**Background**

Tunnelling contractors who drill and blast large road and rail tunnels need a machine that drills the whole face and also lifts the crew to load explosive and scale loose rock. The product is a rubber-tyred tunnel drilling jumbo with three drill booms and a service basket. It works two shifts a day in water, abrasive mud and falling stones.

**Goals**

- Drill three 48 mm holes at once, each at least 4 m deep, with 15 kN on each bit.
- From one set-up, drill holes parallel to the tunnel over a face 10 m wide and 8 m high. The lowest row is 0.3 m above the floor.
- Carry three people and their tools, 400 kg in all, in the basket. They should load the top row of holes from the same set-up.
- Keep the basket floor within 2 degrees of level, even with no power. One person outside the basket must be able to lower it when every engine and the mains are dead.
- Give the operators a roof with 1.9 m of standing headroom.
- Travel without mains at 7 km/h on the level, and climb 1 in 7.

**Constraints**

- Volume: 30 machines a year.
- Mass: at most 50 t, ready to work.
- Electricity: 690 V, 185 kW connected load, from a supply point up to 120 m behind the machine.
- Water: from the site's DN50 hose, at the rear.
- Drill steel: the site's T38 rods.
- Basket: guard rails, floor and harness points to EN 280.
- Maker: a heavy-vehicle builder with cutting, forming, welding, machining, painting and assembly shops. Its suppliers cover foundry work, forging, extrusion, moulding, gears, hydraulics, engines, axles and electrics.

# The design

**Reaching the corners**

The upper corner of the face, 5 m out and 8 m up, sets the layout. If all three booms stand side by side on the nose, about 2.1 m up and 0.9 m apart, a side boom swung 35° needs about 7.6 m between its lift pin and wrist. I keep only the centre boom there. Each side boom stands on a console carried by a 1.75 m parallelogram arm. With the arm at its lowest, 12°, the boom's root is 1.81 m out and 4.23 m up. A boom of 4.95 m, telescoping by 1.6 m to 6.55 m, then reaches the upper corner at about 28° of lift and 24° of swing, and the lower one at about 27° down and 28° of swing. The ranges are -30 to 60° and ±35°. The wrist has the opposite ranges, so the feed can stay parallel to the tunnel.

The drill lies 1.01 m off the roll axis (470 mm aside, 890 mm above). Rolling it through 360° therefore brings it to the floor or the wall.

At the root, two equal cylinders under the boom both lift and swing it. A separate lift cylinder with the same thrust would need a 226 mm bore instead of 160 mm. Each cylinder gives 422 kN at 210 bar. At 0.48 m of lever, with the boom level, the pair lifts 406 kNm against my estimate of 230 kNm for a boom fully out. Swing gives about 146 kNm; the feed's 18.7 kN push, 3.2 m aside, asks for 60 kNm. At 250 bar the 80 mm lift pin sees 503 kN on each shear plane, about 105 MPa where its bolt hole ends.

The boom tubes are square, 280 and 220 mm with 12 mm walls. Round tubes would need a key to stop the offset feed from turning them. With feed and drill drawn back, about 2.1 t hangs beyond the mouth, some 3.3 m out. That is 68 kNm, or 110 MPa in the inner tube. Feed and drill run forward, and the push on the rock, add to that; the sum is still open. Bronze pads, milled to each pair's gap, bear near the corners.

The side arm's 125 mm cylinder gives 258 kN on a lever of 0.51 to 0.87 m. At 12° it offers 225 kNm against about 90 kNm of boom and console. The boom also twists the arm's hubs: 230 kNm over 207 mm between bush centres, on 160 × 140 mm of bronze, is just under 50 MPa. Hence the 160 mm pins.

**Holding the feed on the rock**

A direct cylinder with 5 m of travel would need more than 10 m when out. I use one of 2.5 m stroke whose barrel travels with two sheaves, so that ropes double its movement inside a 7.08 m beam. Its 55 mm bore at 135 bar gives 32 kN, halved to 16.0 kN at the drill. The 9 mm ropes break at 75 kN, 4.7 times that. With the buffer on the rock the bit starts 62 mm behind its face, which leaves 4.94 m of hole.

A second cylinder slides the whole feed forward by 1.8 m. It holds the buffer against the face with 18.7 kN (63 mm bore, 60 bar), more than the drill can push back. Its valve lets go at 21.8 kN, which limits what the rock can do to the boom.

That push sizes the wrist:

- Swing: 21.8 kN × 1.01 m is 22 kNm, against about 41.
- Tilt: with 20 kNm of weight added it is about 42 kNm, against about 59.
- Roll: about 9 kNm of offset weight, against the bought helical actuator's 22.
- Dump, with the feed level: about 30 kNm, against 33. That is too close for an estimate; the moment with feed and drill run forward must be worked out.

The beam is a 6061 extrusion; the same section in steel would weigh 2.9 times as much. Ninety feeds a year use 637 m of it, enough for a die. Our saw stops at 6 m, so a 1.08 m tail is welded on. Stainless strips cover the V rails, and polyurethane pads run on them.

Six hoses turn round a drum that travels at half the drill's speed, so their length stays constant. Along each boom the hoses lie in one sleeve, with a bight longer than the telescope's full span.

**People above the booms**

The basket boom stands behind and above the centre boom. One 2.1 m telescope stage would lift people high enough, but would leave them more than 2 m further from the face. I use two stages, driven by a twin cylinder inside the tubes.

Electronic levelling would fail with the power. Instead, a master cylinder at the root is piped to an equal one under the floor. Their strokes match within 2 mm over the whole lift, about half a degree at the shortest lever. The basket's valve bank has hand overrides, a hand pump and a button for a 24 V pump.

The operators' roof slides on two posts. Fixed at full height it would stand 4.9 m above the road, higher than the 4.4 m steel of the lowered side arms. Only the left post guides it sideways. The right one has 3 mm thinner side pads, so an error of up to 3.5 mm in the welded spacing cannot jam it.

**Power, wheels and jacks**

Each drill has its own 55 kW pump set: 140 l/min at 210 bar is 49 kW. A limiter holds the motor to 49 kW at its shaft, so at full pressure the pump gives somewhat less than that flow. With a compressor and a water pump of 7.5 kW each, the motors total 180 kW. A reel carries 160 m of cable.

A 168 kW diesel drives both axles hydraulically. Four driven hubs at 20 kNm on a 0.685 m tyre radius pull 117 kN. At 50 t, a slope of 1 in 7 takes 70 kN and rolling about 15 kN.

Front jacks on sliding beams stand 1.7 m from the middle at work and come in by 450 mm for the road. With 250 kN on one jack, the beam's mouth pads carry 250 × 1,085/435 = 624 kN, and the beam bends at about 145 MPa. Diaphragms and outer bands stand at these pads.

**Making thirty a year**

The frame, consoles, arms and boom brackets are S355 plate, cut, welded, and bored after welding, since that volume pays for no press dies. Covers and decks are mild steel. The cross links and swivels are sand-cast 42CrMo4. One cross-link pattern serves all four boom roots, 120 castings a year, and forging dies would not pay.

Pins are turned, induction-hardened and ground. At the main pivots a slit sleeve on a coned tip locks the pin in its ear, so wear goes to the replaceable bronze bush. The sleeve stands 4 mm proud, which tolerates a welded fork 3 mm too wide. Shims take up the width of the main forks.

Assembly starts with the welded frame. Side arms, deck units, axles, outriggers, reel, covers and platform follow, then the basket boom and the drill booms, and last the hoses and wiring. Lift-off hatches open the machine house, and hand holes reach the telescope ports.

**Check against the brief**

The model that follows doesn't yet have the larger root cylinders or the clamped, longer wrist hoses. Release waits for both, for the sums still open, and for the buyer's answer on the top row.

- **Three 48 mm holes, 4 m deep:** met, 4.94 m.
- **15 kN on the bit:** to be tested; 16.0 kN leaves 1 kN for friction. If that is too little, the feed's reducing valve must be set above 135 bar.
- **Face 10 × 8 m, lowest row at 0.3 m:** reach met. Holding force is missed by my estimate, and still to be tested: at a boom's lowest outer reach, with the feed pushing at its relief, I estimate 542 kN on one root cylinder. That is 270 bar, above the 250 bar holding valve, so the boom may yield there. The root cylinders need a 180 mm bore, which holds that load at 213 bar. At 250 bar each then pushes with 636 kN, not 503, so the lift pin and the cylinders' swivels, pins, lugs and guards must be sized again.
- **Basket, 400 kg:** strength and stability not shown; both must be worked out to EN 280, and then tested.
- **Loading the top row:** missed at the corners. With the face 9 m ahead of the front axle, the front rail reaches it to about 2.4 m either side of the middle and stops about 1 m short at the corners. The rig must move up. Will the buyer accept that, or should the basket boom reach over 1 m further, at a cost in mass and stability?
- **Floor level within 2°:** not shown; 1.7° by my estimate, without the give of the oil, and still to be tested. The two cylinders add about 0.5°. With both stages out and some 800 kg of basket and load at the tip, I estimate that the tubes droop by another 1.4°. The 3° of lean that the controller accepts for drilling would alone take the floor past 2°, so for basket work its limit is 0.5°. The valve bank can trim only a lean along the basket boom; one across it is taken out with the jacks. Before use, with the boom drawn in and level, the floor is trimmed 0.7° nose-up, which halves the droop: 0.5 + 0.5 + 0.7 makes 1.7°. But 400 kg adds some 28 bar to the levelling oil, which gives by about 0.3°, and its hoses swell too. Their share must be worked out; steel pipe along the tubes would cut it.
- **Lowering without power:** provided for; to be tested.
- **EN 280:** 1.1 m rails, a 150 mm toe board, 12 mm floor slots and three harness eyes are in place. A hose hole of 130 mm, as in the boom's eyes, would leave about 29 mm open round the basket's 56 mm bundle, enough to drop a bolt on someone below. The floor's hole is therefore 76 mm, and its rubber lining leaves 2 mm. Type tests remain.
- **Headroom 1.9 m:** met, about 2.15 m under the lamps with the roof fully up. Right down, the roof is only about 1.08 m above the seat's cushion, tight for a tall driver in a helmet. The controller therefore keeps it 0.2 m up for driving, which gives 1.28 m; at 4.3 m it is still lower than the side arms.
- **7 km/h and 1 in 7:** 8.6 km/h and enough pull by calculation; grip to be tested.
- **50 t:** met by estimate, 38 t without oil and fuel; a heavier count gives 43 t. The axles are rated at 36 and 18 t, but the booms load the front one, so each axle's load must be worked out, set against the tyres' rating too, and then weighed.
- **690 V, 185 kW, 120 m:** voltage and distance met, with 160 m of cable. With every motor at its full rating at once, 180 kW of output at about 93 % efficiency would draw some 194 kW. The pump sets' limiters therefore hold each motor to 49 kW at its shaft: (3 × 49 + 15) / 0.93 is 174 kW, which leaves 11 kW for the 8 kVA transformer but less flow at full pressure. By that sum the load is met; the draw in real drilling is to be tested.
- **DN50 water and T38 steel:** met, by a DN50 ball valve with a hose tail at the rear, and by the drill's T38 shank and a feed laid out for 5,525 mm rods.
- **30 a year:** the processes suit it, but the hours per machine must still be set against the shops' capacity.
- **Two shifts in water, mud and falling stones:** not shown. Wipers and replaceable bushes are in the model, but the fatigue life of the welded booms and arms must be worked out. The operators' 6 mm roof and the basket's 4 mm one need a falling-object calculation, then a drop test.

With its side arms down and the feeds turned inward the rig's steel is still about 4.4 m wide, and with the basket boom level the basket roof is 5.4 m up. It suits large tunnels only. With a feed rolled right over, I expect the wrist's hose loop to draw up to 185 mm through its eyes, so the sleeves there need regular inspection. The loop must be clamped at the eyes, so that no hose chafes until it bursts, and 250 mm longer, a third more than my estimate, since a clamped loop that falls short would tear. It will hang lower; still to be checked is that it stays slack at every end of roll, swing and tilt, and clear of the feed beam that rolls beneath it.

design.py (build123d, millimetres) builds the pieces and their assembly, and ends with product, the parts list, where each made piece names the folder of its shop programs. Part 1 of 7:

FILE: design.py
"""Three-boom tunnel drilling jumbo with a service basket.

The rig is laid out with X forward, Y to its left and Z up, from the floor under the front axle.
Plates are drawn in their own XY, half their thickness to each side; tubes run along their own X.
"""

import functools
import math
from collections import defaultdict, namedtuple

from build123d import *


Round = namedtuple("Round", "x y r")  # an outline runs round this centre; a plain (x, y, r) is a corner with that radius
Section = namedtuple("Section", "w h wall")
Knuckle = namedtuple("Knuckle", "pin seat boss tall wide reach web")
Bracket = namedtuple("Bracket", "back ear ear_half ear_radius ear_flat shelf ahead spread drop web web_y web_front spine_front")
Ram = namedtuple("Ram", "barrel bore rod closed stroke pin base head bare")
Stage = namedtuple("Stage", "barrel bore off")  # off: how far its axis lies to the left of the boom's and above it
Bush = namedtuple("Bush", "bore seat length flange")
Pin = namedtuple("Pin", "d grip expanding")
Pads = namedtuple("Pads", "thick back tail bolt screw turn")  # back and tail: from a tube's mouth, or its tail, to the middle of its pads; turn: of those at the mouth
Pose = namedtuple("Pose", "swing lift out tilt yaw roll dump feed_out hand")

# Finishes and materials
ORANGE, GREY, LIGHT, DARK = "#f2621b paint", "#5a5b63 paint", "#a3a1a5 paint", "#2c2d33 paint"
SLATE, YELLOW, RUBBER = "#474f57 paint", "#f5961e paint", "black rubber"
S355, S235, PIN_STEEL = "structural steel S355", "mild steel S235", "alloy steel 42CrMo4"
BRONZE, ALUMINIUM = "phosphor bronze", "aluminium 6061-T6"

# Fits and fasteners
PLAY = 0.5  # end play to each side of a hinge, and under a slide pad
PIN_PLAY = 0.15  # comes off the pin; pressing a bush in takes half of it
PRESS = 0.09  # a bush is so much larger than its seat
SLIP = 0.4  # a hub or tube in the cut hole that it is welded into
LEAD_IN = 1
RELIEF = (3, 0.3)  # width and depth of the groove at a turned shoulder
UNDERCUT = (1.2, 0.8)  # under a pin's head that groove has the ramp and the radius of DIN 509 E
FLANGE = 4  # thickness of a bush's flange
CLEAR = {3: 3.4, 6: 6.6, 8: 9, 10: 11, 12: 13.5, 16: 17.5, 20: 22, 24: 26}  # ISO 273 medium
PITCH = {3: 0.5, 6: 1, 8: 1.25, 10: 1.5, 12: 1.75, 16: 2, 20: 2.5, 24: 3}
HEXAGON = {6: (10, 4), 8: (13, 5.3), 10: (16, 6.4), 12: (18, 7.5), 16: (24, 10), 20: (30, 12.5), 24: (36, 15)}  # ISO 4017: across flats, height
CAPS = {40: (56, 6, 12, 25), 50: (70, 10, 16, 35), 70: (92, 12, 20, 45), 80: (104, 12, 20, 45), 100: (130, 15, 20, 45),
        160: (176, 20, 20, 55)}  # by pin: head and cap across, thick; bolt, its length
BUSH_100, BUSH_80, BUSH_70, BUSH_40 = Bush(100, 115, 90, 140), Bush(80, 95, 70, 120), Bush(70, 82, 60, 100), Bush(40, 50, 14, 62)
BUSH_160 = Bush(160, 176, 140, 200)  # a pair bears a side boom's 230 kNm at 49 MPa
# A pivot's pin is an expanding one: its cap drives a slit sleeve up the coned tip, which locks it in the ear, so that only the bush can turn on it
CONES = {40: 19, 50: 24, 70: 24, 80: 36, 100: 45, 160: 45}  # by pin: how far the cone reaches into the ear
CONE_SLOPE, EXPANDER_WALL, EXPANDER_SLIT, DRAW_UP = 1 / 6, 1.5, 3, 1.5  # the wall at the sleeve's thin end, and how far the tight sleeve could still be driven up its cone
EXPANDER_PRESS = 0.03  # by which the tight sleeve stretches its bore
TAKE_UP = 4  # the tight sleeve stands so far out of its ear, so the cap stays clear of a welded fork that is 3 too wide
NIPPLE_THREAD, NIPPLE_NECK, NIPPLE_ANGLE, GREASE_GAP = (10, 1), 8, 50, 4  # each bore's nipple feeds the room between its two bushes
SHIM = 2  # to each side of a cross link and of a side arm's hubs, picked to suit the width of their fork as welded
COUNTERSUNK, SMALL_COUNTERSUNK = (10, 25, 22.4, 2.5), (8, 16, 17.9, 1.5)  # ISO 10642: thread, length and head, and how far it lies under a sliding face
SHORT_COUNTERSUNK = (10, 20, 22.4, 3.5)  # ends flush inside a canopy post, where the cylinder's eye passes
WASHERS = {8: (1.6, 16, 8.4), 16: (3, 30, 17)}  # ISO 7089: thickness, outside, bore
NUT, DOWEL, CLINCH_NUT = (16, 14.8), (12, 50), (6, 8.7)  # ISO 4032: thread, height; ISO 2338 m6; thread and hole
# Bolts are of class 10.9 and socket screws of 12.9; all are set with thread-locking compound, and the faces that they clamp are blasted and left bare
# Cut edges of plate and sheet that stay open are broken 0.3 to 0.5 with a flap disc before blasting and painting; they are drawn square
# The cylinders and axles come with nipples of their own, and the sliding tubes are greased with a brush

POSES = {
    "centre": Pose(-6, 12, 1500, -10.5, 0, 3, -0.5, 1400, -1),
    "left": Pose(17, 4, 1150, -2, -17.5, 2, -1, 0, 1),
    "right": Pose(-11, 6, 1300, -4, -1, 17, 0, 50, -1),
}
ARM_ANGLE = 52
BASKET_SWING, BASKET_LIFT, BASKET_OUT, BASKET_TOP_OUT = 1, 38, 2100, 2000
LIFTED = 80  # the jacks hold the tyres so far off the floor

# Ratings: kilograms in the basket, and of spare steel at a feed's nose; newtons on the bit
BASKET_LOAD, FEED_LOAD, FEED_FORCE = 400, 100, 15000
WORKING_BAR, RELIEF_BAR = 210, 250  # load-holding valves open at 1.2 times the working pressure
TELESCOPE_BAR, FEED_BAR = 90, 135  # reducing valves limit the push of a drill boom's telescope, and that of the feed cylinder and the basket's telescopes
# Only the feed extension sets the buffer on the rock, through a reducing valve of its own (18.7 kN). Whatever else pushes the buffer does so through that cylinder,
# whose holding valve then lets the feed slide back (21.8 kN); the controller stops the boom as soon as it does.
STINGER_BAR, STINGER_RELIEF_BAR = 60, 70
ROLL_TORQUE = 22000

# Ranges, from the straight, level or closed position. The rig controller keeps the booms from the floor, the carrier and each other, and the tail of a
# half-dumped feed from its wrist. Until both outriggers are out, all four jacks bear and the carrier is within 3 degrees of level, it keeps every telescope
# and feed extension in, the swings within 15 degrees and the basket's boom under 10. With a feed dumped past 30 degrees it keeps that boom's telescope in,
# and holds the push of stinger and drill together to 15 kN. For work in the basket the carrier must be within 0.5 degrees of level.
SWING_RANGE, LIFT_RANGE, TILT_RANGE, ROLL_RANGE, DUMP_RANGE = (-35, 35), (-30, 60), (-60, 30), (-180, 180), (-4, 90)
ARM_RANGE, BASKET_RANGE, STEER_RANGE = (12, 70), (-25, 65), (-25, 25)

# Cylinders: base and head are the widths of their eyes, bare is the rod that shows when closed
ROOT_RAM = Ram(180, 160, 80, 1250, 900, 70, 140, 79, 90)
WRIST_RAM = Ram(128, 110, 56, 960, 610, 50, 130, 79, 100)
BOOM_RAM = Ram(108, 90, 63, 3020, 1600, 40, 250, 194, 260)
DUMP_RAM = Ram(115, 100, 50, 900, 470, 50, 59, 79, 170)
LEVEL_RAM = Ram(95, 80, 45, 860, 420, 40, 57, 59, 170)  # its base floats in a welded fork
SLIDE_RAM = Ram(80, 63, 45, 2810, 1800, 40, 182, 0, 680)
ARM_RAM = Ram(150, 125, 80, 1030, 740, 50, 356, 79, 80)  # the arm's lugs locate it; its base floats between the welded mast plates
OUTRIGGER_RAM = Ram(80, 63, 40, 1075, 450, 40, 214, 0, 50)
CANOPY_RAM = Ram(70, 55, 40, 2400, 800, 40, 184, 130, 150)
STEER_RAM = Ram(95, 80, 45, 730, 340, 40, 59, 59, 100)
PISTON, GLAND = 50, 60

# Boom root: a cross link between two ears and two cheeks, and two cylinders on swivels between two shelves under it
ROOT_CROSS = Knuckle(80, 95, 146, 280, 280, 200, 90)
ROOT_SWIVEL = Knuckle(70, 82, 124, 220, 80, 145, 66)
ROOT = Bracket(150, 50, 250, 85, 0, 50, 100, 280, 480, 40, 97, -30, 40)
ROOT_CHEEK, ROOT_LUG, GUSSET, ROOT_LID, ROOT_WAY = 40, 30, 30, 20, (70, 70)
ROOT_PLATE, ROOT_HALF, ROOT_TOP, ROOT_BOTTOM = 40, 350, 240, -660
ROOT_BOLTS = [(s * y, z) for s in (1, -1) for y, z in ((300, 190), (300, -30), (300, -250), (40, -480))]
ROOT_EYE = (1650, -230)
SADDLE_X, SADDLE_HALF, SADDLE_TOP, SADDLE_BOTTOM, GUARD = 1760, 390, 70, -350, 8

# Telescopes
OUTER, INNER, TOP = Section(280, 280, 12), Section(220, 220, 12), Section(160, 160, 10)
OUTER_START, OUTER_END, BASKET_OUTER_END, BOOM_RAM_X = 130, 3300, 3500, 430
PAD_LENGTH, PAD_PITCH = 140, 80
PAD = (OUTER.h - INNER.h) / 2 - OUTER.wall - PLAY  # all pads are milled to the gap of their own pair of tubes
COLLAR, COLLAR_RIM, WIPER, WIPER_FRAME, WIPER_LIP = 20, 36, 6, 10, 0.6
INNER_LENGTH, BULKHEAD, NOSE_START, NOSE_END, NOSE_PIN_X = 2800, 20, -1600, -170, -1500
WRIST_CLOSED = BOOM_RAM_X + BOOM_RAM.closed - NOSE_PIN_X
BOOM_PADS = Pads(PAD, 110, 90, 12, COUNTERSUNK, 0)
HAND_HOLE, HAND_HOLE_X, HAND_COVER, HAND_COVER_BOLTS = 120, 480, (190, 160, 4), [(-80, 0), (80, 0)]  # over the telescope cylinder's ports
HOSE, BASKET_HOSE, HOSE_STAND, EYE_PLATE, HEAD_WAY = 110, 56, 95, 12, 90  # a drill boom's bundle holds five hoses of 28 and thirteen of 20

# Wrist: the root's joint turned over, with its cylinders above the tube
WRIST_CROSS = Knuckle(70, 82, 130, 220, 220, 150, 70)
WRIST_SWIVEL = Knuckle(50, 60, 100, 140, 80, 125, 56)
HEAD = Bracket(75, 40, 150, 65, 60, 40, 60, 190, 320, 40, 92, 0, 40)
NOSE_CHEEK, LUG, HEAD_PLATE = 30, 25, 30
WRIST_GUARD, WRIST_GUARD_X, WRIST_GUARD_BOLTS = (250, 560, 170, 4), -110, [(-30, -140), (-30, 140)]  # long, wide, high, thick
WRIST_EYE, NOSE_SADDLE_X = (-1240, 230), -1330
ROLL_BARREL, ROLL_FLANGE, ROLL_FLANGE_THICK, ROLL_CIRCLE, ROLL_LENGTH, ROLL_BOLTS, ROLL_PILOT = 275, 355, 25, 315, 585, 8, (80, 8)
KNEE_FLANGE, KNEE_HALF, KNEE_SIDE, KNEE_HUB, KNEE_STUB = 25, 110, 20, 150, 100
TRUNNION, DUMP_BASE, DUMP_EYE = (290, 40), (260, -170), (1100, 230)
FEED_ASIDE, FEED_ABOVE = 470, 600
HORN = -330

# Cradle and feed; the feed's X starts at the tail of its beam
CRADLE, CRADLE_START, CRADLE_END, CRADLE_CHEEK, CRADLE_SEATS = Section(200, 140, 8), -500, 1650, 20, (-400, 1540)
SLIDE_RAM_X, SLIDE_RAM_Z = -430, -172
BEAM_LENGTH, BEAM_TAIL = 7080, 1080  # two lengths, welded together and dressed flush, for the saw ends at 6000
RAIL_Y, RAIL_Z, RAIL, BEAM_WEB, BEAM_INSIDE, BEAM_FLOOR, BEAM_UNDER = 72, 55, 26, 8, 54, -26, -71
STRIP, STRIP_RETURN, RAIL_CORNER, PORT_DEPTH = 1.5, 12, 6, 40
BEAM_RIB = (22, 22)  # thickens the floor where the rope anchor is screwed and dowelled to it
DECK_Z, SLIDER, SLIDER_HALF = 100, 20, 145  # seats of the V holders above and below the beam's middle
HOLDER_LENGTH, HOLDER_BOLT_Y, HOLDER_PITCH, HOLDER_HIGH, HOLDER_THREAD, V_PAD, PAD_SCREW = 200, 131, 120, 75, 30, 6, (8, 35)
END_PLATE, DRILL_Z = 25, 250
NOSE_RIB, NOSE_RIB_ENDS = (12, 70), (-200, 175)  # thick and deep; its foot and its top
FEED_STROKE, FEED_RAM_Y, FEED_RAM_Z, FEED_BARREL, FEED_BORE, FEED_ROD = 2500, -18, 37, 64, 55, 40
FEED_FOOT, FEED_PORTS, FEED_PORT = (60, 68, 84), [(FEED_RAM_Y + y, -8) for y in (-20, 20)], (18, 1.5)  # the rod's foot, and its ISO 6149 ports
FEED_ADAPTER, FEED_WAY = (24, 40), (80, 40, 12)  # across flats, and long; one window in the tail plate takes both adapters and a socket round either
FEED_BLOCKS, FEED_BLOCK, FEED_BLOCK_BOLTS = (410, 4380), 200, (-70, 70)
SHEAVE, SHEAVE_WIDE, SHEAVE_Y, SHEAVE_Z, ROPE, ROPE_RADIUS = 160, 22, 26, 62, 9, 73  # the rope bends round 16 times its diameter
SHEAVE_BEARING, BEARING_RACE, BEARING_PRESS, SHEAVE_SLOT = (40, 62, 23), 48, 0.02, (150, 28)  # NA4908-2RS: bore, outside, width of the inner ring
ANCHOR, ANCHOR_X, ANCHOR_BOLT_Y, ANCHOR_THREAD, TERMINAL = (160, 42, 30), 3700, 43, 45, (16, 30, 90)  # a terminal: thread, how far it is in and out
CARRIAGE_X, CARRIAGE_LENGTH, CARRIAGE_HOLDERS = 940, 780, (-300, 300)
DRILL_FEET, DRILL_FOOT, RISER = [(x, y) for x in (-170, 170) for y in (-100, 100)], 25, (420, 40, 45)  # the ropes end between two risers under the drill
HOSE_GUARD = (170, 40, 260, 8)  # on the carriage: long, foot, high, thick
DRILL_REAR, DRILL_FRONT, SHANK_END, COUPLING, ROD_LENGTH, ROD, BIT = -450, 450, 635, (55, 170), 5525, 39, 48
DRUM_X, DRUM, DRUM_DISC, DRUM_SHELL, DRUM_WALL, DRUM_HIGH = 170, 300, 10, 245, 5, 215
GUIDE_SEAT, GUIDE_BORE, GUIDE_BARB, BUFFER, BUFFER_BOLT = 60, 42, (0.6, 5), (160, 90), 68
GUIDE_POST, GUIDE_SHELF = 190, 85  # the front guide stands so far back that the bit can be drawn in behind the buffer's face
POST_X, FRONT_POST_X, POST_Y, POST_FOOT, POST_PLATE, FEED_HOSE, FEED_HOSES = 3540, 6560, 182, (140, 24, 12), 12, 28, range(158, 329, 34)
AIR_HOSE, WATER_PORT, AIR_PORT, HEAD_PORT_Y, HEAD_ELBOW = 20, (415, 0), (320, 45), 105, (32, 45)  # elbows on either side of the drill's flushing head and front head

# Basket boom and basket; the basket's origin is its levelling pin
MID_START, MID_LENGTH, TOP_START, TIP_CLOSED, TOP_END, TIP_PIN_X = 520, 3500, 250, 4530, -130, -330
BASKET_STROKE, TWIN_ROD, TWIN_EYE = 2100, 50, 66
# The two stages of the twin cylinder lie corner to corner in the top tube; it is bolted to the middle tube's tail, and a shoe guides its far end
TWIN_REAR, TWIN_FRONT = Stage(80, 70, 26), Stage(73, 63, -30)
TWIN_FLANGE, TWIN_RING, TWIN_BOLTS, TWIN_GLAND, TWIN_SHOE = (220, 25), (240, 20), [(y, z) for y in (-86, 86) for z in (-86, 86)], 3480, 137
TIP_CHEEK, TIP_HUB, LEVEL_BASE, LEVEL_EYE, LEVEL_LUG, KEEL = 20, 110, (-10, -270), (1100, 110), 20, 25
# A master cylinder of the same size lies under the boom's root, piped side for side to the levelling one: with no power at all it keeps the floor
# within a degree over the whole lift. Its pins are given from the lift pin, on the cross link and on the tube
MASTER_BASE, MASTER_EYE, MASTER_LUG = (80, -260), (1050, -260), 45
FLOOR_Z, FLOOR, FLOOR_REAR, FLOOR_FRONT, FLOOR_HALF, FLOOR_CORNER = 260, 5, -130, 1460, 560, 140
BEARER, CROSS_BEARERS, LONG_BEARER_Y, TOE_BOARD, TOE_SHEET = Section(60, 60, 4), (260, 1100), 330, 150, 4  # toe board to EN 280
FLOOR_SLOT, FLOOR_SLOT_PITCH = 12, 30  # a ball of 15 cannot pass
RAIL_TUBE, RAIL_WALL, RAIL_HEIGHT, KNEE_RAIL_HEIGHT, RAIL_INSET = 34, 3, 1100, 560, 35
RAIL_POSTS_X, RAIL_POSTS_Y, BASKET_WAY = (100, 665, 1230), (-190, 190), (120, -240)
# The way in lies between the first two posts on the right: a bar slides up them to the hand rail, and drops back onto two collars by its weight
DROP_SLEEVE, DROP_COLLAR, DROP_BAR_HEIGHT = (42, 3, 100), (54, 10), 645  # across, wall and long; across and thick
HARNESS_EYE, HARNESS_EYES = (80, 130, 12, 36), [(CROSS_BEARERS[0], 1), (CROSS_BEARERS[1], 1), (CROSS_BEARERS[1], -1)]  # wide, high, thick, hole; one for each man
TOOL_BOX, TOOL_BOX_Y, TOOL_BOX_SHEET, TOOL_BOX_LIP = (200, 300, 300), 265, 3, 130  # hangs inside the front rail
ROOF_Z, ROOF, ROOF_FRONT, ROOF_KINK, ROOF_DROP, ROOF_HALF, ROOF_POST, ROOF_POST_WALL, ROOF_POST_AT = 2450, 4, 820, -200, (420, 30), 600, 48, 4, (0, 380)
ROOF_HOLE, ROOF_HOLE_AT = 30, (760, 320)

# Side arms, in a frame whose X points outward
ARM_X, ARM_PIVOT, ARM_LENGTH, ARM_GAP, ARM_PLATE = -1160, (250, 2500), 1750, 360, 50
ARM_HALF, ARM_SIDE, ARM_FLANGE, ARM_HUB = 145, 30, 30, 220
LINK_OFFSET, LINK_HUB, LINK_PLATE, LINK_EYE, LINK_NECK, LINK_NIPPLE = (-140, 520), 135, 50, 105, 45, 70
ARM_RAM_BASE, ARM_RAM_EYE = (740, 1610), (1000, -205)
CONSOLE_ROOT, CONSOLE_REACH, CONSOLE_WEB, CONSOLE_LID, CONSOLE_EYE, FACE_PLATE = (-150, 1370), ARM_GAP, 30, 20, 150, 40

# Carrier
TYRE, TYRE_WIDE, RIM, WHEELBASE = 1370, 375, 610, 4300  # 14.00 R24
AXLE_Z = TYRE / 2 + LIFTED
HUB_FACE, WHEEL_DISC, WHEEL_OFFSET, WHEEL_PILOT, WHEEL_CIRCLE, WHEEL_BOLTS = 880, 14, 225, 281, 335, 10  # ISO 4107, 10 on 335
KINGPIN_Y, TIE_ARM, STEER_ARM, STEER_BASE_Y, STEER_LUG, TIE_ROD = 700, 270, 370, -200, 20, 30
AXLE_SEAT, AXLE_PAD, AXLE_NOSE, AXLE_MOTOR = 165, 30, 330, (200, 320)
ROCK, ROCK_PIVOT, ROCK_SHAFT, ROCK_CHEEK = 6, 260, 80, 50  # the rear axle rocks so many degrees each way, on a shaft so far above its middle
AXLE_BOLTS = [(x, y) for x in (-145, 145) for y in (270, 350)]
FRAME_HALF, FRAME_SIDE, FRAME_BOTTOM, FRAME_TOP, FRAME_NOSE, FRAME_TAIL, NOSE_TOP = 450, 40, 620, 1505, 1330, -7100, 1140
FRAME_INSIDE = FRAME_HALF - FRAME_SIDE
CROSS_MEMBERS, CROSS_MEMBER, FRAME_SEAM = (-2430, -3050, -5100, -6100), 20, -3300
# Over the front axle the frame is a closed box: a belly plate runs from the outrigger box to the mast's rear, and a diaphragm ties it to the nose's top
BELLY, BELLY_WAY, BELLY_WAYS_X, NOSE_DIAPHRAGM_X, NOSE_WAY, NOSE_WAY_Z = 15, (300, 220, 100), (430, -580), 760, (340, 110, 50), 1110
FRONT_NOTCH = (720, 320, 300)  # half its length at the foot and at the top, and the radius there, which ends clear of the axle pad's welds
HALF_WIDTH, DECK, DECK_FRONT, DECK_REAR = 1300, 20, -1390, -5720
DECK_TOP = FRAME_TOP + DECK
WHEEL_WELL, ARCH, ARCH_WALL, ARCH_PLATE = (550, 740), (-5350, 650, -3660, 1290), (110, 6), 15  # the deck is raised over each rear tyre
ARCH_TOP = DECK_TOP + ARCH_WALL[0] + ARCH_PLATE
CENTRE_ROOT, BASKET_ROOT, MAST_STEP, MAST_TOP, MAST_SIDE = (0, 2080), (-600, 3020), 2330, 3150, 30
OUTRIGGER_X, OUTRIGGER_Z, OUTRIGGER_BOX, OUTRIGGER, OUTRIGGER_BOX_HALF = 1000, 840, Section(250, 350, 16), Section(200, 300, 16), 1120
JACK_Y, REAR_JACK_X, JACK_HALF, JACK_BACK, JACK_WALL, JACK_BEND, JACK_BOTTOM, JACK_TOP, JACK_CAP = 1700, -5500, 130, 120, 10, 15, 630, 1270, 25
JACK_BARREL, JACK_BORE, JACK_ROD, JACK_STROKE, JACK_FOOT, JACK_OUT, JACK_BASE = 170, 140, 115, 500, 280, 470, 55
OUTRIGGER_START, OUTRIGGER_RIB, BAND, BAND_RIM, JACK_SLOT = 545, 20, 30, (40, 80), 50
THIN_PADS = Pads((OUTRIGGER_BOX.h - OUTRIGGER.h) / 2 - OUTRIGGER_BOX.wall - PLAY, 70, 70, 8, SMALL_COUNTERSUNK, 90)  # their bolts stand between two bands
# With the beam out, a diaphragm in it and a band round the box lie at its tail pads, and two of each at the mouth pads, which bear 625 kN
DIAPHRAGMS_Y = (OUTRIGGER_START + THIN_PADS.tail, *(OUTRIGGER_BOX_HALF - THIN_PADS.back + s * PAD_PITCH / 2 for s in (-1, 1)))
BANDS_Y = sorted((720, *DIAPHRAGMS_Y))
TANK_FRONT, TANK_REAR, TANK_WALL, FENDER = -780, -2280, 6, 6
LAMPS_Y, LAMP_Z, BUMPER, NOSE_SHEET = (-360, -120, 120, 360), 950, 10, 8
HOUSE_FRONT, HOUSE_REAR, PLATFORM_Z, PLATFORM, LEG, PANEL = -1480, -3480, 2640, 10, Section(100, 100, 8), 3
HOOD_FRONT, HOOD_REAR, HOOD_TOP, HOOD_POST = -3520, -5700, 2480, Section(60, 60, 8)
HOOD_BOW, HOOD_BOWS, HOOD_VENT, HOOD_VENTS_Y = Section(40, 60, 3), 5, (250, 24), range(-800, 801, 100)  # the first and last bow lie on the posts
HOUSE_HATCH, HOUSE_HATCHES, HOOD_HATCH, HOOD_HATCHES = (740, 800), [(-2830, 2140), (-2000, 2140)], (820, 540), [(-5140, 2010), (-4060, 2010)]
HATCH_LAP, KNOB_SCREW = 40, 12  # a hatch lifts off by hand once its four knobs are out
PANEL_BOLT, PANEL_BOLTS_Z, HOOD_SEAM, HOOD_BOLT_Z = 8, (1700, 2280), 2345, 2385
GUARD_TUBE, GUARD_WALL, GUARD_BEND, GUARD_HIGH = 48, 4, 150, 990  # the rails round the platform
GUARD_Y, GUARD_REAR = 1268, -3350
CANOPY_POST_AT, CANOPY_SLEEVE, CANOPY_POST, SLEEVE_TOP = (-3085, 600), Section(200, 200, 6), Section(150, 150, 8), 3400
# The canopy sinks by its weight alone, and only while its key is held and the seat's switch is closed. Its pistons bottom with the roof 1078 over the
# seat's cushion and 346 over the joysticks; for driving, the controller keeps it 200 higher
CANOPY_OUT, CANOPY_LAP = 500, 500  # how far its cylinders are out, and how much of a post stays in its sleeve at full stroke
CANOPY_PADS = BOOM_PADS._replace(thick=(CANOPY_SLEEVE.h - CANOPY_POST.h) / 2 - CANOPY_SLEEVE.wall - PLAY, back=70, tail=70)
# The left post alone guides the canopy sideways. The right one floats between thinner side pads, which take up the welded spacing and bear only under a blow
CANOPY_FLOAT = 3
CANOPY_SIDE_PADS = CANOPY_PADS._replace(thick=CANOPY_PADS.thick - CANOPY_FLOAT, screw=SHORT_COUNTERSUNK)
CANOPY_Z, CANOPY_FRONT, CANOPY_REAR, CANOPY_HALF, CANOPY_SHEET, CANOPY_LIP = 4680, -1550, -3250, 950, 6, 90
CANOPY_LAMPS, LAMP_DROP = [(-1750, s * y) for y in (430, 790) for s in (-1, 1)], 120
DESK_AT, DESK, DESK_SHEET, DESK_FRAME = (-2480, 1020), (560, 420, 1000), 3, 6
BOARD, BOARD_HOLES, BOARD_STAND = (160, 100, 1.6), [(x, y) for x in (-75, 75) for y in (-45, 45)], 10
BOARD_PLUGS = (-52, -8, 40)  # supply, valve bank and joystick, along its lower edge
REEL_AT, REEL, REEL_CORE, REEL_SHEET, REEL_DISC, REEL_INNER, REEL_OUTER, REEL_CIRCLE = (-6560, 1900), 1600, 900, 6, 8, 556, 1282, 170
# The cable's inner end dives through a slot in the core, beside the outer disc, to a cleat on that disc and on to the slip ring
CABLE_SLOT, CLEAT, CLEAT_X, CLEAT_PITCH, TRAILING = (40, 70), (130, 60, 96), -330, 90, 56  # degrees long, and wide; the cleat's length, width and height
LADDER_X, RUNG, RUNG_PITCH, STILE, STILE_TIE, STEP, KICK_PLATE = -2000, 460, 280, (60, 12), 90, 8, (100, 4)
LOWER_LADDER, UPPER_LADDER = (1570, 660, 1720), (1470, 1660, 3650)  # the rungs' line, which leaves 150 of toe room, and the ends of the stiles
BOOM_EYES, BOOM_EYE_Y, NOSE_EYES, BASKET_TOP_EYE, BASKET_EYES = (1600, 2300, 3000), 60, (-1380, -620), 1200, (2600, 3250)
FENDER_LINE = [(860, 1140), (520, FRAME_TOP), (-930, FRAME_TOP)]
FILLER_AT, TANK_PORT, TANK_BOSS, PORT_THREAD = (-1150, 1120), (-1895, 1170), (60, 20), (33, 2)  # ISO 6149 ports, M33 x 2
PORT_SEAT, PORT_STUD = (35.4, 3.1, 15), 16  # ISO 6149-1: the cone for the O-ring, across, deep and its angle; ISO 6149-3: a fitting's stud
CLEANING_Y, CLEANING_HOLE, CLEANING_COVER, CLEANING_RING, GASKET, GASKET_SQUEEZE = 900, 300, (400, 8), 15, 3, 0.5  # in the oil tank's rear end
STOP_VALVE, STOP_VALVE_Z, SUCTION_X, SERVICE_X, RETURN_X, WATER_INLET = (60, 50, 190), 780, (-1760, -1950, -2140), -1570, -950, (-800, 1100)  # DN50: spigot, bore, length
WAY, GROMMET, GROMMET_LIP, GROMMET_BARB = 130, 8, (10, 4), 3  # a hole for hoses and cables, and its rubber lining
FLOOR_WAY = WAY - HOSE + BASKET_HOSE  # in the basket's floor: as close round its thinner bundle, so that nothing drops past it
BUTTON_THREAD, JOYSTICK_THREAD, LAMP_THREAD = (22, 1), (20, 1.5), (16, 1.5)

# Units on the deck: where each stands, and the holes in its feet
FOOT = 25
PUMP_SETS, PUMP_FEET = [(x, -350) for x in (-1760, -2240, -2720)], [(x, y) for x in (-150, 150) for y in (-700, 560)]
VALVE_BANKS, VALVE_FEET = [(x, 900) for x in (-1750, -2040, -2330, -2620, -2910)], [(0, -250), (0, 250)]
TRAVEL_PUMP_AT = (-3480, 0)  # it has no feet: it hangs on the flywheel housing, under which the diesel has two of its own
DIESEL_AT, DIESEL_FEET = (-4550, 0), [(x, y) for x in (-430, 520) for y in (-370, 370)]
BELL_PILOT, BELL_CIRCLE, BELL_BOLTS, BELL_FLANGE = (447.7, 6), 466.7, 12, (490, 15)  # SAE J617 No. 2, with bolts M10
COOLER_AT, COOLER_FEET = (-5420, 0), [(x, y) for x in (-150, 150) for y in (-330, 330)]
COMPRESSOR_AT, COMPRESSOR_FEET = (-4100, -900), [(x, y) for x in (-400, 400) for y in (-200, 200)]
WATER_PUMP_AT, WATER_PUMP_FEET = (-5000, -900), [(x, y) for x in (-280, 280) for y in (-150, 150)]
TRANSFORMER_AT, TRANSFORMER_FEET = (-4950, 900), [(x, y) for x in (-260, 260) for y in (-120, 120)]
BATTERIES, BATTERY_FEET = [(-4050, 760), (-4050, 1040)], [(-290, 0), (290, 0)]
FILTER_AT, FILTER_FEET = (-3240, 900), [(0, -190), (0, 190)]
FUSE_BOX_AT, FUSE_BOX_FEET, EARTH_BOLTS = (-3590, 880), [(0, -200), (0, 200)], [(-6000, -520), (-3790, 560)]
CABINET_AT, CABINET_FEET = (-6400, -900), [(x, y) for x in (-560, 560) for y in (-200, 200)]
DRILLING_BLOCKS, DRILLING_FEET = [(x, 520) for x, _ in PUMP_SETS], [(-110, 0), (110, 0)]
CHANGEOVER_AT, CHANGEOVER_FEET = (-3035, 0), [(0, -150), (0, 150)]
BRAKE_BLOCK_AT, BRAKE_BLOCK_FEET = (-3380, -520), [(0, -160), (0, 160)]
EMERGENCY_PUMP_AT, EMERGENCY_PUMP_FEET = (-3140, -1110), [(-150, 0), (150, 0)]
CONTROLLER_AT, CONTROLLER_FEET = (-3160, -850), [(-150, 0), (150, 0)]
ON_ARCHES = [COMPRESSOR_AT, WATER_PUMP_AT, TRANSFORMER_AT, *BATTERIES]

# The driver's place, in the middle of the platform
THIN_FOOT = 10
COLUMN_AT, COLUMN_FEET = (-2060, 0), [(x, y) for x in (-70, 70) for y in (-90, 90)]
TRAVEL_PEDAL_AT, BRAKE_PEDAL_AT, PEDAL_FEET = (-2020, -230), (-2020, 230), [(0, -65), (0, 65)]
SEAT_AT, SEAT_FEET = (-2680, 0), [(x, y) for x in (-130, 130) for y in (-270, 270)]


# ---------------------------------------------------------------- Sketches and features

SIDES, HANDS = (1, -1), {"left": 1, "right": -1}
FORE, AFT, LEFT, RIGHT, UP, DOWN = (1, 0, 0), (-1, 0, 0), (0, 1, 0), (0, -1, 0), (0, 0, 1), (0, 0, -1)
ON_END = (Align.CENTER, Align.CENTER, Align.MIN)
PIECES, SHAPES = {}, {}


def piece(**entry):
    """Enters a make_ function in the list of pieces, under its own name."""

    def enter(make):
        folder = make.__name__.removeprefix("make_")
        make = functools.cache(make)
        make.piece = folder.replace("_", " ").capitalize()
        PIECES[make.piece] = entry if "bought" in entry else {"folder": folder, **entry}
        SHAPES[make.piece] = make
        return make

    return enter


def made(material, finish, **more):
    return piece(material=material, finish=finish, **more)


def bought(name, finish, kg, material="steel", **more):
    return piece(bought=name, finish=finish, material=material, grams=round(kg * 1000), **more)


def tapped(d, points, way, depth, pitch=None, male=False):
    """Threads of a bought unit, from each point along way."""
    return [{"male": male, "d": d, "pitch": pitch or PITCH[d], "from": list(p), "to": list(Vector(p) + Vector(way) * depth)} for p in points]


def core(d, pitch=None):
    """The tap drill of a thread."""
    return math.floor(10 * (d - (pitch or PITCH[d])) + 0.01) / 10


def polar(radius, angle):
    return radius * math.cos(math.radians(angle)), radius * math.sin(math.radians(angle))


def circle_of(across, count, start=0):
    return [polar(across / 2, start + 360 * k / count) for k in range(count)]


def rectangle(x0, y0, x1, y1, r=0):
    return [(x0, y0, r), (x1, y0, r), (x1, y1, r), (x0, y1, r)]


def centred(w, h, r=0, at=(0, 0)):
    return rectangle(at[0] - w / 2, at[1] - h / 2, at[0] + w / 2, at[1] + h / 2, r)


def slot(x0, y0, x1, y1, width):
    return [Round(x0, y0, width / 2), Round(x1, y1, width / 2)]


def mirrored(half):
    """A whole outline from its right half, which runs upward."""
    return [*half, *(Round(-c.x, c.y, c.r) if isinstance(c, Round) else (-c[0], *c[1:]) for c in reversed(half) if c[0])]


def outline(corners):
    """A face from corners that run anticlockwise, or a disc from its diameter."""
    if not isinstance(corners, list):
        return Face(Wire.make_circle(corners / 2))
    runs = []
    for a, b in zip(corners, corners[1:] + corners[:1]):
        ra, rb = (c.r if isinstance(c, Round) else 0 for c in (a, b))
        way = Vector(b[0] - a[0], b[1] - a[1])
        way = way.normalized().rotate(Axis.Z, math.degrees(math.asin((ra - rb) / way.length)))
        out = Vector(way.Y, -way.X)
        runs.append([Vector(*a[:2]) + out * ra, Vector(*b[:2]) + out * rb, way])
    edges = []
    for corner, before, after in zip(corners, runs[-1:] + runs, runs):
        if len(corner) > 2 and corner[2]:
            if not isinstance(corner, Round):
                back = corner[2] * math.tan(math.radians(before[2].get_angle(after[2])) / 2)
                before[1], after[0] = before[1] - before[2] * back, after[0] + after[2] * back
            edges.append(Edge.make_tangent_arc(before[1], before[2], after[0]))
    return Face(Wire(edges + [Edge.make_line(a, b) for a, b, _ in runs if (b - a).length > 1e-6]))


def profile(corners, holes=None, windows=()):
    """An outline with round holes, {diameter: centres}, and windows."""
    cuts = [Pos(*p) * outline(d) for d, points in (holes or {}).items() for p in points] + [outline(w) for w in windows]
    return (outline(corners) - cuts).face() if cuts else outline(corners)


def slab(thickness, corners, holes=None, windows=(), at=Location(), mode=Mode.ADD):
    """Extrudes a profile, half to each side of its plane."""
    extrude(at * Pos(0, 0, -thickness / 2) * profile(corners, holes, windows), thickness, dir=Plane(at).z_dir, mode=mode)


def hollow(section, start, end):
    """Extrudes a rectangular hollow section along X."""
    w, h, wall = section
    slab(end - start, centred(w, h, 2 * wall), windows=[centred(w - 2 * wall, h - 2 * wall, wall)], at=cross((start + end) / 2))


def strip(path, thickness, radius):
    """The section of a bent sheet, whose one face follows path; the metal lies to the left of it."""
    points = [Vector(*p) for p in path]
    ways = [(b - a).normalized() for a, b in zip(points, points[1:])]
    near, far = [], []
    for point, a, b in zip(points, ways[:1] + ways, ways + ways[-1:]):
        turn = a.cross(b).Z
        inside = point + Vector(-a.Y - b.Y, a.X + b.X) * (thickness / (1 + a.dot(b)))
        radii = (0, 0) if abs(turn) < 1e-9 else (radius + thickness, radius) if turn > 0 else (radius, radius + thickness)
        near.append((point.X, point.Y, radii[0]))
        far.append((inside.X, inside.Y, radii[1]))
    return near + far[::-1]


def spun(corners, at=Location(), mode=Mode.ADD):
    """Revolves a half section (radius, height) about the Z of at."""
    revolve(at * side(0) * outline(corners), Axis(at.position, Plane(at).z_dir), mode=mode)


def rod(d, start, way, length, mode=Mode.ADD):
    with Locations(along(start, way)):
        Cylinder(d / 2, length, align=ON_END, mode=mode)


def drill(d, points, way, depth):
    with Locations(*(along(p, way) for p in points)):
        Cylinder(d / 2, depth, align=ON_END, mode=Mode.SUBTRACT)


def block(x0, x1, y0, y1, z0, z1, r=0, mode=Mode.ADD):
    """A box whose edges along X are rounded."""
    slab(x1 - x0, rectangle(y0, z0, y1, z1, r), at=cross((x0 + x1) / 2), mode=mode)


def piped(points, d, wall, radius):
    """Sweeps a tube along a bent line."""
    with BuildLine() as line:
        FilletPolyline(*points, radius=radius)
    sweep(along(points[0], Vector(points[1]) - Vector(points[0])) * profile(d, {d - 2 * wall: [(0, 0)]}), line.wire())


def flat(z, x=0, y=0):
    return Pos(x, y, z)


def side(y, x=0, z=0):
    """Stands a plate's XY in the XZ plane."""
    return Pos(x, y, z) * Rot(90, 0, 0)


def cross(x, y=0, z=0):
    """Stands a plate's XY in the YZ plane."""
    return Pos(x, y, z) * Plane.YZ.location


def along(point, way):
    return Plane(origin=point, z_dir=way).location


def upright(x, y, z=0):
    """Stands a tube's X upward."""
    return Pos(x, y, z) * Rot(0, -90, 0)


def across(x, z, y=0):
    """Lays a tube's X to the left."""
    return Pos(x, y, z) * Rot(0, 0, 90)


def hand(s):
    """Turns a piece for the left side round to the right side."""
    return Rot(0, 0, 90 - 90 * s)


ORIGIN = [(0, 0)]


# ---------------------------------------------------------------- Bolts, pins, bushes and cross links


def make_hexagon_bolt(d, length):
    flats, height = HEXAGON[d]
    with BuildPart() as part:
        with BuildSketch():
            RegularPolygon(flats / 2, 6, major_radius=False)
        extrude(amount=height)
        rod(d, (0, 0, 0), DOWN, length)
    return part.part


def make_socket_screw(d, length):
    head = {3: 5.5, 8: 13, 10: 16, 20: 30}[d]
    with BuildPart() as part:
        rod(head, (0, 0, 0), UP, d)
        rod(d, (0, 0, 0), DOWN, length)
        with BuildSketch(Plane.XY.offset(d)):
            RegularPolygon(head / 4, 6, major_radius=False)
        extrude(amount=-d / 2, mode=Mode.SUBTRACT)
    return part.part


def bolt(d, length, socket=False):
    """The name of a standard bolt, which is entered in the list of pieces."""
    name = f"{'Screw' if socket else 'Bolt'} M{d}x{length}"
    PIECES[name] = {"bought": f"{'ISO4762' if socket else 'ISO4017'} M{d}x{length}"}
    SHAPES.setdefault(name, functools.cache(functools.partial(make_socket_screw if socket else make_hexagon_bolt, d, length)))
    return name


def countersunk_screw(d, length, head):
    with BuildPart() as part:
        spun([(0, -length), (d / 2, -length), (d / 2, (d - head) / 2), (head / 2, 0), (0, 0)])
        slab(0.8 * d, circle_of(0.7 * d, 6), mode=Mode.SUBTRACT)
    return part.part


@piece(bought="ISO10642 M{}x{}".format(*COUNTERSUNK))
def make_countersunk_screw():
    return countersunk_screw(*COUNTERSUNK[:3])


@piece(bought="ISO10642 M{}x{}".format(*SMALL_COUNTERSUNK))
def make_small_countersunk_screw():
    return countersunk_screw(*SMALL_COUNTERSUNK[:3])


@piece(bought="ISO10642 M{}x{}".format(*SHORT_COUNTERSUNK))
def make_short_countersunk_screw():
    return countersunk_screw(*SHORT_COUNTERSUNK[:3])


@piece(bought="ISO7089 M8")
def make_washer_8():
    return ring(*WASHERS[8])


@piece(bought="ISO7089 M16")
def make_washer_16():
    return ring(*WASHERS[16])


@piece(bought=f"ISO4032 M{NUT[0]}")
def make_nut():
    with BuildPart() as part:
        with BuildSketch():
            RegularPolygon(HEXAGON[NUT[0]][0] / 2, 6, major_radius=False)
            Circle(NUT[0] / 2, mode=Mode.SUBTRACT)
        extrude(amount=NUT[1])
    return part.part


@piece(bought="ISO2338 {}x{}".format(*DOWEL))
def make_dowel():
    with BuildPart() as part:
        rod(DOWEL[0], (0, 0, 0), UP, DOWEL[1])
    return part.part


@piece(bought=f"CLINCH M{CLINCH_NUT[0]}")
def make_clinch_nut():
    bore, shank = CLINCH_NUT[0] / 2, CLINCH_NUT[1] / 2
    with BuildPart() as part:
        spun([(bore, -0.9), (shank, -0.9), (shank, 0), (5.5, 0), (5.5, 4), (bore, 4)])
    return part.part


@piece(bought="ISO4026 M{}x{}".format(*PAD_SCREW))
def make_set_screw():
    with BuildPart() as part:
        rod(PAD_SCREW[0], (0, 0, 0), DOWN, PAD_SCREW[1])
        slab(8, circle_of(4.6, 6), mode=Mode.SUBTRACT)
    return part.part


def relieved(r):
    """The corners of a relief groove where a shank of radius r meets a shoulder at z = 0."""
    return [(r, -RELIEF[0]), (r - RELIEF[1], -RELIEF[0]), (r - RELIEF[1], 0)]


def pin_thread(d):
    """Size, depth and drilled depth of the thread in a pin's tip."""
    _, cap, size, length = CAPS[d]
    return size, length - cap + 5, length - cap + 15


def cone_radius(d, depth):
    """Of an expanding pin's cone, at a depth under the ear's outer face."""
    return d / 2 - EXPANDER_WALL - CONE_SLOPE * (CONES[d] - DRAW_UP - depth)


def pin_tip(d, grip, expanding):
    """The corners of a pin from its end face to its shank."""
    r = (d - PIN_PLAY) / 2
    if expanding:
        end = DRAW_UP - TAKE_UP
        return [(cone_radius(d, end), end - grip), (cone_radius(d, CONES[d]), CONES[d] - grip), (r, CONES[d] + LEAD_IN - grip)]
    return [(r - LEAD_IN, -grip), (r, LEAD_IN - grip)]


def pin(d, grip, expanding):
    """A headed pin: the head stands on z = 0, and the tip is tapped for the cap's bolt."""
    head, high, _, _ = CAPS[d]
    size, depth, drilled = pin_thread(d)
    r, pilot, tip = (d - PIN_PLAY) / 2, core(size) / 2, pin_tip(d, grip, expanding)
    end = tip[0][1]
    with BuildPart() as part:
        spun([(0, high), (0, end + drilled), (pilot, end + drilled), (pilot, end + depth), (size / 2, end + depth), (size / 2, end), *tip,
              (r, -RELIEF[0]), (r - RELIEF[1], UNDERCUT[0] - RELIEF[0]), (r - RELIEF[1], 0, UNDERCUT[1]),
              (head / 2, 0), (head / 2, high - LEAD_IN), (head / 2 - LEAD_IN, high)])
    return part.part


def expander(d):
    """A slit sleeve in an ear whose outer face is z = 0, drawn tight: it slips in with the pin's play, and the cone spreads it to a press fit all round."""
    deep, r = CONES[d] - DRAW_UP, (d + EXPANDER_PRESS) / 2
    with BuildPart() as part:
        spun([(cone_radius(d, -TAKE_UP), -TAKE_UP), (r, -TAKE_UP), (r, deep), (cone_radius(d, deep), deep)])
        block(0, d, -EXPANDER_SLIT / 2, EXPANDER_SLIT / 2, -TAKE_UP, deep, mode=Mode.SUBTRACT)
    return part.part


def expander_for(d, kg):
    return bought(f"slit expander sleeve for a pivot pin {d}, taper 1:3", "zinc steel", kg)


def ring(thickness, outside, bore):
    with BuildPart() as part:
        slab(thickness, outside, {bore: ORIGIN}, at=flat(thickness / 2))
    return part.part


def cap(d):
    across_it, thick, size, _ = CAPS[d]
    with BuildPart() as part:
        slab(thick, across_it, {CLEAR[size]: ORIGIN})
    return part.part


def bush(size):
    """A bronze bush that is pressed in up to its flange, which stands on z = 0."""
    inner, outer, c = size.bore / 2, (size.seat + PRESS) / 2, LEAD_IN
    top = [*relieved(outer), (size.flange / 2, 0), (size.flange / 2, FLANGE), (inner + c, FLANGE), (inner, FLANGE - c)] if size.flange else [(outer, 0), (inner + c, 0),
        (inner, -c)]
    with BuildPart() as part:
        spun([(inner, c - size.length), (inner + c, -size.length), (outer - c, -size.length), (outer, c - size.length), *top])
    return part.part


def hub_nipple(outside, off=0):
    """Where a hub's nipple stands, off its middle, and its way."""
    return [(Vector(outside / 2, 0, off), Vector(FORE))]


def knuckle_nipples(size):
    """Where the nipples of a cross link's two bores stand, and their ways."""
    aside = Vector(*polar(1, NIPPLE_ANGLE))
    return [(aside * size.boss / 2, aside), (Vector(size.reach, 0, size.boss / 2), Vector(UP))]


def grease_ways(seats, depth):
    for at, way in seats:
        drill(NIPPLE_THREAD[0], [at], -way, depth)


def hub(outside, length, size, off=0):
    """A weld-in hub that takes a bush in each end."""
    r, seat, h, c = outside / 2, size.seat / 2, length / 2, LEAD_IN
    with BuildPart() as part:
        spun([(seat + c, -h), (r - c, -h), (r, c - h), (r, h - c), (r - c, h), (seat + c, h), (seat, h - c), (seat, c - h)])
        grease_ways(hub_nipple(outside, off), r)
    return part.part


def knuckle_sizes(size):
    """Height of the upright boss and width of the level one, between their machined faces."""
    flange, shim = (FLANGE, SHIM) if size in (ROOT_CROSS, WRIST_CROSS) else (0, 0)
    return size.tall - 2 * (PLAY + flange), size.wide - 2 * (PLAY + flange + shim)


def knuckle_blank(size, stock=0):
    """The outside of a cross link, parted in its XZ plane, with stock on the ends of its bosses."""
    tall, wide = (v / 2 + stock for v in knuckle_sizes(size))
    r, root, lean = size.boss / 2, tall - stock - size.boss / 8, math.tan(math.radians(2))
    with BuildPart() as part:
        rod(size.boss, (0, 0, -tall), UP, 2 * tall)
        spun([(0, -wide), (r - wide * lean, -wide), (r, 0, size.boss), (r - wide * lean, wide), (0, wide)], at=side(0, size.reach))
        loft([cross(x) * outline(slot(0, size.web / 2 - half, 0, half - size.web / 2, size.web)) for x, half in ((0, root), (size.reach, 0.7 * r))])
        fillet(part.edges(Select.NEW), size.web / 7)
    return part.part


def knuckle(size):
    """A cast cross link: an upright bore at the origin, a level bore at its reach."""
    with BuildPart() as part:
        add(knuckle_blank(size))
        drill(size.seat, [(0, 0, -size.tall)], UP, 2 * size.tall)
        drill(size.seat, [(size.reach, -size.wide, 0)], LEFT, 2 * size.wide)
        grease_ways(knuckle_nipples(size), size.boss / 2)
    return part.part


def sleeve(size, which):
    """One of the two plain bushes of a swivel's upright bore (0) or its level one (1)."""
    return Bush(size.pin, size.seat, (knuckle_sizes(size)[which] - GREASE_GAP) / 2, 0)


@made(PIN_STEEL, ORANGE)
def make_root_cross_link():
    return knuckle(ROOT_CROSS)


@made(PIN_STEEL, ORANGE)
def make_basket_cross_link():  # the same casting, bored after the master cylinder's horns are welded on
    return knuckle(ROOT_CROSS)


@made(PIN_STEEL, ORANGE)
def make_wrist_cross_link():
    return knuckle(WRIST_CROSS)


@made(PIN_STEEL, ORANGE)
def make_root_swivel():
    return knuckle(ROOT_SWIVEL)


@made(PIN_STEEL, ORANGE)
def make_wrist_swivel():
    return knuckle(WRIST_SWIVEL)


@made(BRONZE, "bronze")
def make_bush_160():
    return bush(BUSH_160)


@made(BRONZE, "bronze")
def make_bush_100():
    return bush(BUSH_100)


@made(BRONZE, "bronze")
def make_bush_80():
    return bush(BUSH_80)


@made(BRONZE, "bronze")
def make_bush_70():
    return bush(BUSH_70)


@made(BRONZE, "bronze")
def make_bush_40():
    return bush(BUSH_40)


@made(BRONZE, "bronze")
def make_root_swivel_bush():
    return bush(sleeve(ROOT_SWIVEL, 0))


@made(BRONZE, "bronze")
def make_root_eye_bush():
    return bush(sleeve(ROOT_SWIVEL, 1))


@made(BRONZE, "bronze")
def make_wrist_swivel_bush():
    return bush(sleeve(WRIST_SWIVEL, 0))


@made(BRONZE, "bronze")
def make_wrist_eye_bush():
    return bush(sleeve(WRIST_SWIVEL, 1))


@made(PIN_STEEL, "zinc steel")
def make_root_swing_pin():
    return pin(*PINS[make_root_swing_pin])


@made(PIN_STEEL, "zinc steel")
def make_root_lift_pin():
    return pin(*PINS[make_root_lift_pin])


@made(PIN_STEEL, "zinc steel")
def make_root_swivel_pin():
    return pin(*PINS[make_root_swivel_pin])


@made(PIN_STEEL, "zinc steel")
def make_root_eye_pin():
    return pin(*PINS[make_root_eye_pin])


@made(PIN_STEEL, "zinc steel")
def make_telescope_pin():
    return pin(*PINS[make_telescope_pin])


@made(PIN_STEEL, "zinc steel")
def make_nose_pin():
    return pin(*PINS[make_nose_pin])


@made(PIN_STEEL, "zinc steel")
def make_wrist_swing_pin():
    return pin(*PINS[make_wrist_swing_pin])


@made(PIN_STEEL, "zinc steel")
def make_wrist_tilt_pin():
    return pin(*PINS[make_wrist_tilt_pin])

@made(PIN_STEEL, "zinc steel")
def make_wrist_swivel_pin():
    return pin(*PINS[make_wrist_swivel_pin])


@made(PIN_STEEL, "zinc steel")
def make_lug_pin():
    return pin(*PINS[make_lug_pin])


@made(PIN_STEEL, "zinc steel")
def make_eye_pin():
    return pin(*PINS[make_eye_pin])


@made(PIN_STEEL, "zinc steel")
def make_cradle_pin():
    return pin(*PINS[make_cradle_pin])


@made(PIN_STEEL, "zinc steel")
def make_trunnion_pin():
    return pin(*PINS[make_trunnion_pin])


@made(PIN_STEEL, "zinc steel")
def make_stub_pin():
    return pin(*PINS[make_stub_pin])


@made(PIN_STEEL, "zinc steel")
def make_drum_pin():
    return pin(*PINS[make_drum_pin])


@made(PIN_STEEL, "zinc steel")
def make_arm_pin():
    return pin(*PINS[make_arm_pin])


@made(PIN_STEEL, "zinc steel")
def make_link_pin():
    return pin(*PINS[make_link_pin])


@made(PIN_STEEL, "zinc steel")
def make_foot_pin():
    return pin(*PINS[make_foot_pin])


@made(PIN_STEEL, "zinc steel")
def make_level_pin():
    return pin(*PINS[make_level_pin])


@made(PIN_STEEL, "zinc steel")
def make_outrigger_pin():
    return pin(*PINS[make_outrigger_pin])


@made(PIN_STEEL, "zinc steel")
def make_canopy_pin():
    return pin(*PINS[make_canopy_pin])


@made(S355, "zinc steel")
def make_cap_40():
    return cap(40)


@made(S355, "zinc steel")
def make_cap_50():
    return cap(50)


@made(S355, "zinc steel")
def make_cap_70():
    return cap(70)


@made(S355, "zinc steel")
def make_cap_80():
    return cap(80)


@made(S355, "zinc steel")
def make_cap_100():
    return cap(100)


@made(S355, "zinc steel")
def make_cap_160():
    return cap(160)


@expander_for(40, 0.04)
def make_expander_40():
    return expander(40)


@expander_for(50, 0.07)
def make_expander_50():
    return expander(50)


@expander_for(70, 0.11)
def make_expander_70():
    return expander(70)


@expander_for(80, 0.23)
def make_expander_80():
    return expander(80)


@expander_for(100, 0.43)
def make_expander_100():
    return expander(100)


@expander_for(160, 0.7)
def make_expander_160():
    return expander(160)


@bought(f"shim rings DIN 988, 80 x 100, a pack of {SHIM}", "steel", 0.044)
def make_root_shim():
    return ring(SHIM, ROOT_CROSS.pin + 20, ROOT_CROSS.pin)


@bought(f"shim rings DIN 988, 70 x 90, a pack of {SHIM}", "steel", 0.039)
def make_wrist_shim():
    return ring(SHIM, WRIST_CROSS.pin + 20, WRIST_CROSS.pin)


@bought(f"shim rings DIN 988, 160 x 190, a pack of {SHIM}", "steel", 0.129)
def make_arm_shim():
    return ring(SHIM, BUSH_160.bore + 30, BUSH_160.bore)


@bought("grease nipple DIN 71412 A, M10 x 1", "zinc steel", 0.008, threads=tapped(NIPPLE_THREAD[0], [(0, 0, 0)], DOWN, NIPPLE_NECK, NIPPLE_THREAD[1], True))
def make_grease_nipple():
    r = NIPPLE_THREAD[0] / 2
    with BuildPart() as part:
        spun([(1, -NIPPLE_NECK), (r, -NIPPLE_NECK), (r, 0), (2.4, 3), (2.4, 6), (3.25, 7.5), (2, 10), (1, 10)])
        slab(3, circle_of(12.7, 6), {2: ORIGIN}, at=flat(1.5))
    return part.part


def grommet(plate, way=WAY):
    """Lines a way in a plate whose face is z = 0."""
    r, (lip, thick) = way / 2, GROMMET_LIP
    with BuildPart() as part:
        spun([(r - GROMMET, -plate - thick), (r, -plate - thick), (r + GROMMET_BARB, -plate), (r, -plate), (r, 0), (r + lip, 0), (r + lip, thick),
            (r - GROMMET + 2, thick), (r - GROMMET, thick - 2)])
    return part.part


def grommet_for(plate, way=WAY):
    return bought(f"split rubber grommet for a hole of {way} in a plate of {plate}", RUBBER, round((0.04 + 0.004 * plate) * way / WAY, 2), "rubber NBR")


@grommet_for(FLOOR, FLOOR_WAY)
def make_floor_grommet():
    return grommet(FLOOR, FLOOR_WAY)


@grommet_for(DECK)
def make_deck_grommet():
    return grommet(DECK)


@grommet_for(PLATFORM)
def make_platform_grommet():
    return grommet(PLATFORM)


@grommet_for(EYE_PLATE)
def make_eye_grommet():
    return grommet(EYE_PLATE)


@grommet_for(PANEL)
def make_grille_grommet():
    return grommet(PANEL)


# ---------------------------------------------------------------- Hydraulic cylinders


def bored(bore, rod_d, start, stroke, y=0, z=0, way=1):
    """The room of a piston from start along X, and the gland beyond it."""
    drill(bore, [(start, y, z)], (way, 0, 0), stroke + PISTON)
    drill(rod_d + 2 * PIN_PLAY, [(start, y, z)], (way, 0, 0), stroke + PISTON + GLAND + 1)


def ram_floor(ram):
    return ram.closed - ram.bare - GLAND - PISTON - ram.stroke


def ram_neck(ram, fork):
    """From the base pin to the bottom of the barrel."""
    return (1.9 if fork else 1.2) * ram.pin


def ram_barrel(ram, fork=0, valve=1):
    """A barrel along X from its base pin, with an eye or a fork, and the block of its load-holding valves."""
    end, r = ram.closed - ram.bare, ram.barrel / 2
    neck = ram_neck(ram, fork)
    with BuildPart() as part:
        if fork:
            slab(ram.base, [Round(0, 0, ram.pin - 3), (neck + 10, 3 - ram.pin), (neck + 10, ram.pin - 3)], at=side(0))
            chamfer([edge for face in part.faces().filter_by(Axis.Y) for edge in face.edges()], ram.pin / 10)
            block(-ram.pin, 1.3 * ram.pin, -fork / 2, fork / 2, -r, r, mode=Mode.SUBTRACT)
        else:
            rod(1.7 * ram.pin, (0, -ram.base / 2, 0), LEFT, ram.base)
            block(0, neck + 5, -ram.pin * 0.55, ram.pin * 0.55, -ram.pin * 0.6, ram.pin * 0.6)
        spun([(0, neck), (r - 6, neck), (r, neck + 6), (r, end - 4), (r - 4, end), (0, end)], at=cross(0))
        if valve:
            rod(ram.barrel + 6, (end - GLAND, 0, 0), FORE, GLAND - 10)
            low, high = sorted((valve * (r - 12), valve * (r + 32)))
            block(neck + 40, neck + 140, -30, 30, low, high, 4)
        drill(ram.pin, [(0, -ram.base, 0)], LEFT, 2 * ram.base)
        bored(ram.bore, ram.rod, ram_floor(ram), ram.stroke)
    return part.part


def ram_rod(ram, ball=False):
    """A piston rod along -X from its eye, which may hold a spherical bearing; without an eye its end is tapped."""
    length = ram.closed - ram_floor(ram)
    with BuildPart() as part:
        rod(ram.bore - 2 * PIN_PLAY, (-length, 0, 0), FORE, PISTON)
        rod(ram.rod, (-length, 0, 0), FORE, length - (1.25 * ram.pin if ball else 0.6 * ram.pin if ram.head else 0))
        if ball:
            block(-1.25 * ram.pin, -0.8 * ram.pin, -0.4 * ram.pin, 0.4 * ram.pin, -0.4 * ram.pin, 0.4 * ram.pin)
            rod(2.3 * ram.pin, (0, -0.4 * ram.pin, 0), LEFT, 0.8 * ram.pin)
            Sphere(0.75 * ram.pin + PIN_PLAY / 2, rotation=(90, 0, 0), mode=Mode.SUBTRACT)
        elif ram.head:
            rod(1.8 * ram.pin, (0, -ram.head / 2, 0), LEFT, ram.head)
            drill(ram.pin, [(0, -ram.head, 0)], LEFT, 2 * ram.head)
        else:
            drill(24, [(0, 0, 0)], AFT, 45)
    return part.part


def ram_ball(ram):
    """The inner ring of a spherical plain bearing, with its two distance collars."""
    with BuildPart() as part:
        Sphere(0.75 * ram.pin, rotation=(90, 0, 0))
        rod(1.12 * ram.pin, (0, -ram.head / 2, 0), LEFT, ram.head)
        drill(ram.pin, [(0, -ram.head, 0)], LEFT, 2 * ram.head)
    return part.part


def cylinder_name(ram, more=""):
    return f"hydraulic cylinder {ram.bore}/{ram.rod} x {ram.stroke}, 250 bar, with load-holding valves and stroke sensor{more}"


SLIDE_UNIT = cylinder_name(SLIDE_RAM, f", the piston side's valve set to {STINGER_RELIEF_BAR} bar")
CANOPY_UNIT = cylinder_name(CANOPY_RAM, ", single-acting, its one port and its plug near the base")
MASTER_UNIT = f"master cylinder {LEVEL_RAM.bore}/{LEVEL_RAM.rod} x {LEVEL_RAM.stroke}, 250 bar, with cross relief valves and a check-valved trim port to each side"


@bought(cylinder_name(ROOT_RAM, ", ball eye"), DARK, 91)
def make_root_barrel():
    return ram_barrel(ROOT_RAM, ROOT_SWIVEL.wide)


@bought(cylinder_name(ROOT_RAM, ", ball eye"), "chrome", 53)
def make_root_rod():
    return ram_rod(ROOT_RAM, ball=True)


@bought(cylinder_name(ROOT_RAM, ", ball eye"), "steel", 1.5)
def make_root_ball():
    return ram_ball(ROOT_RAM)


@bought(cylinder_name(WRIST_RAM, ", ball eye"), DARK, 33)
def make_wrist_barrel():
    return ram_barrel(WRIST_RAM, WRIST_SWIVEL.wide)


@bought(cylinder_name(WRIST_RAM, ", ball eye"), "chrome", 18)
def make_wrist_rod():
    return ram_rod(WRIST_RAM, ball=True)
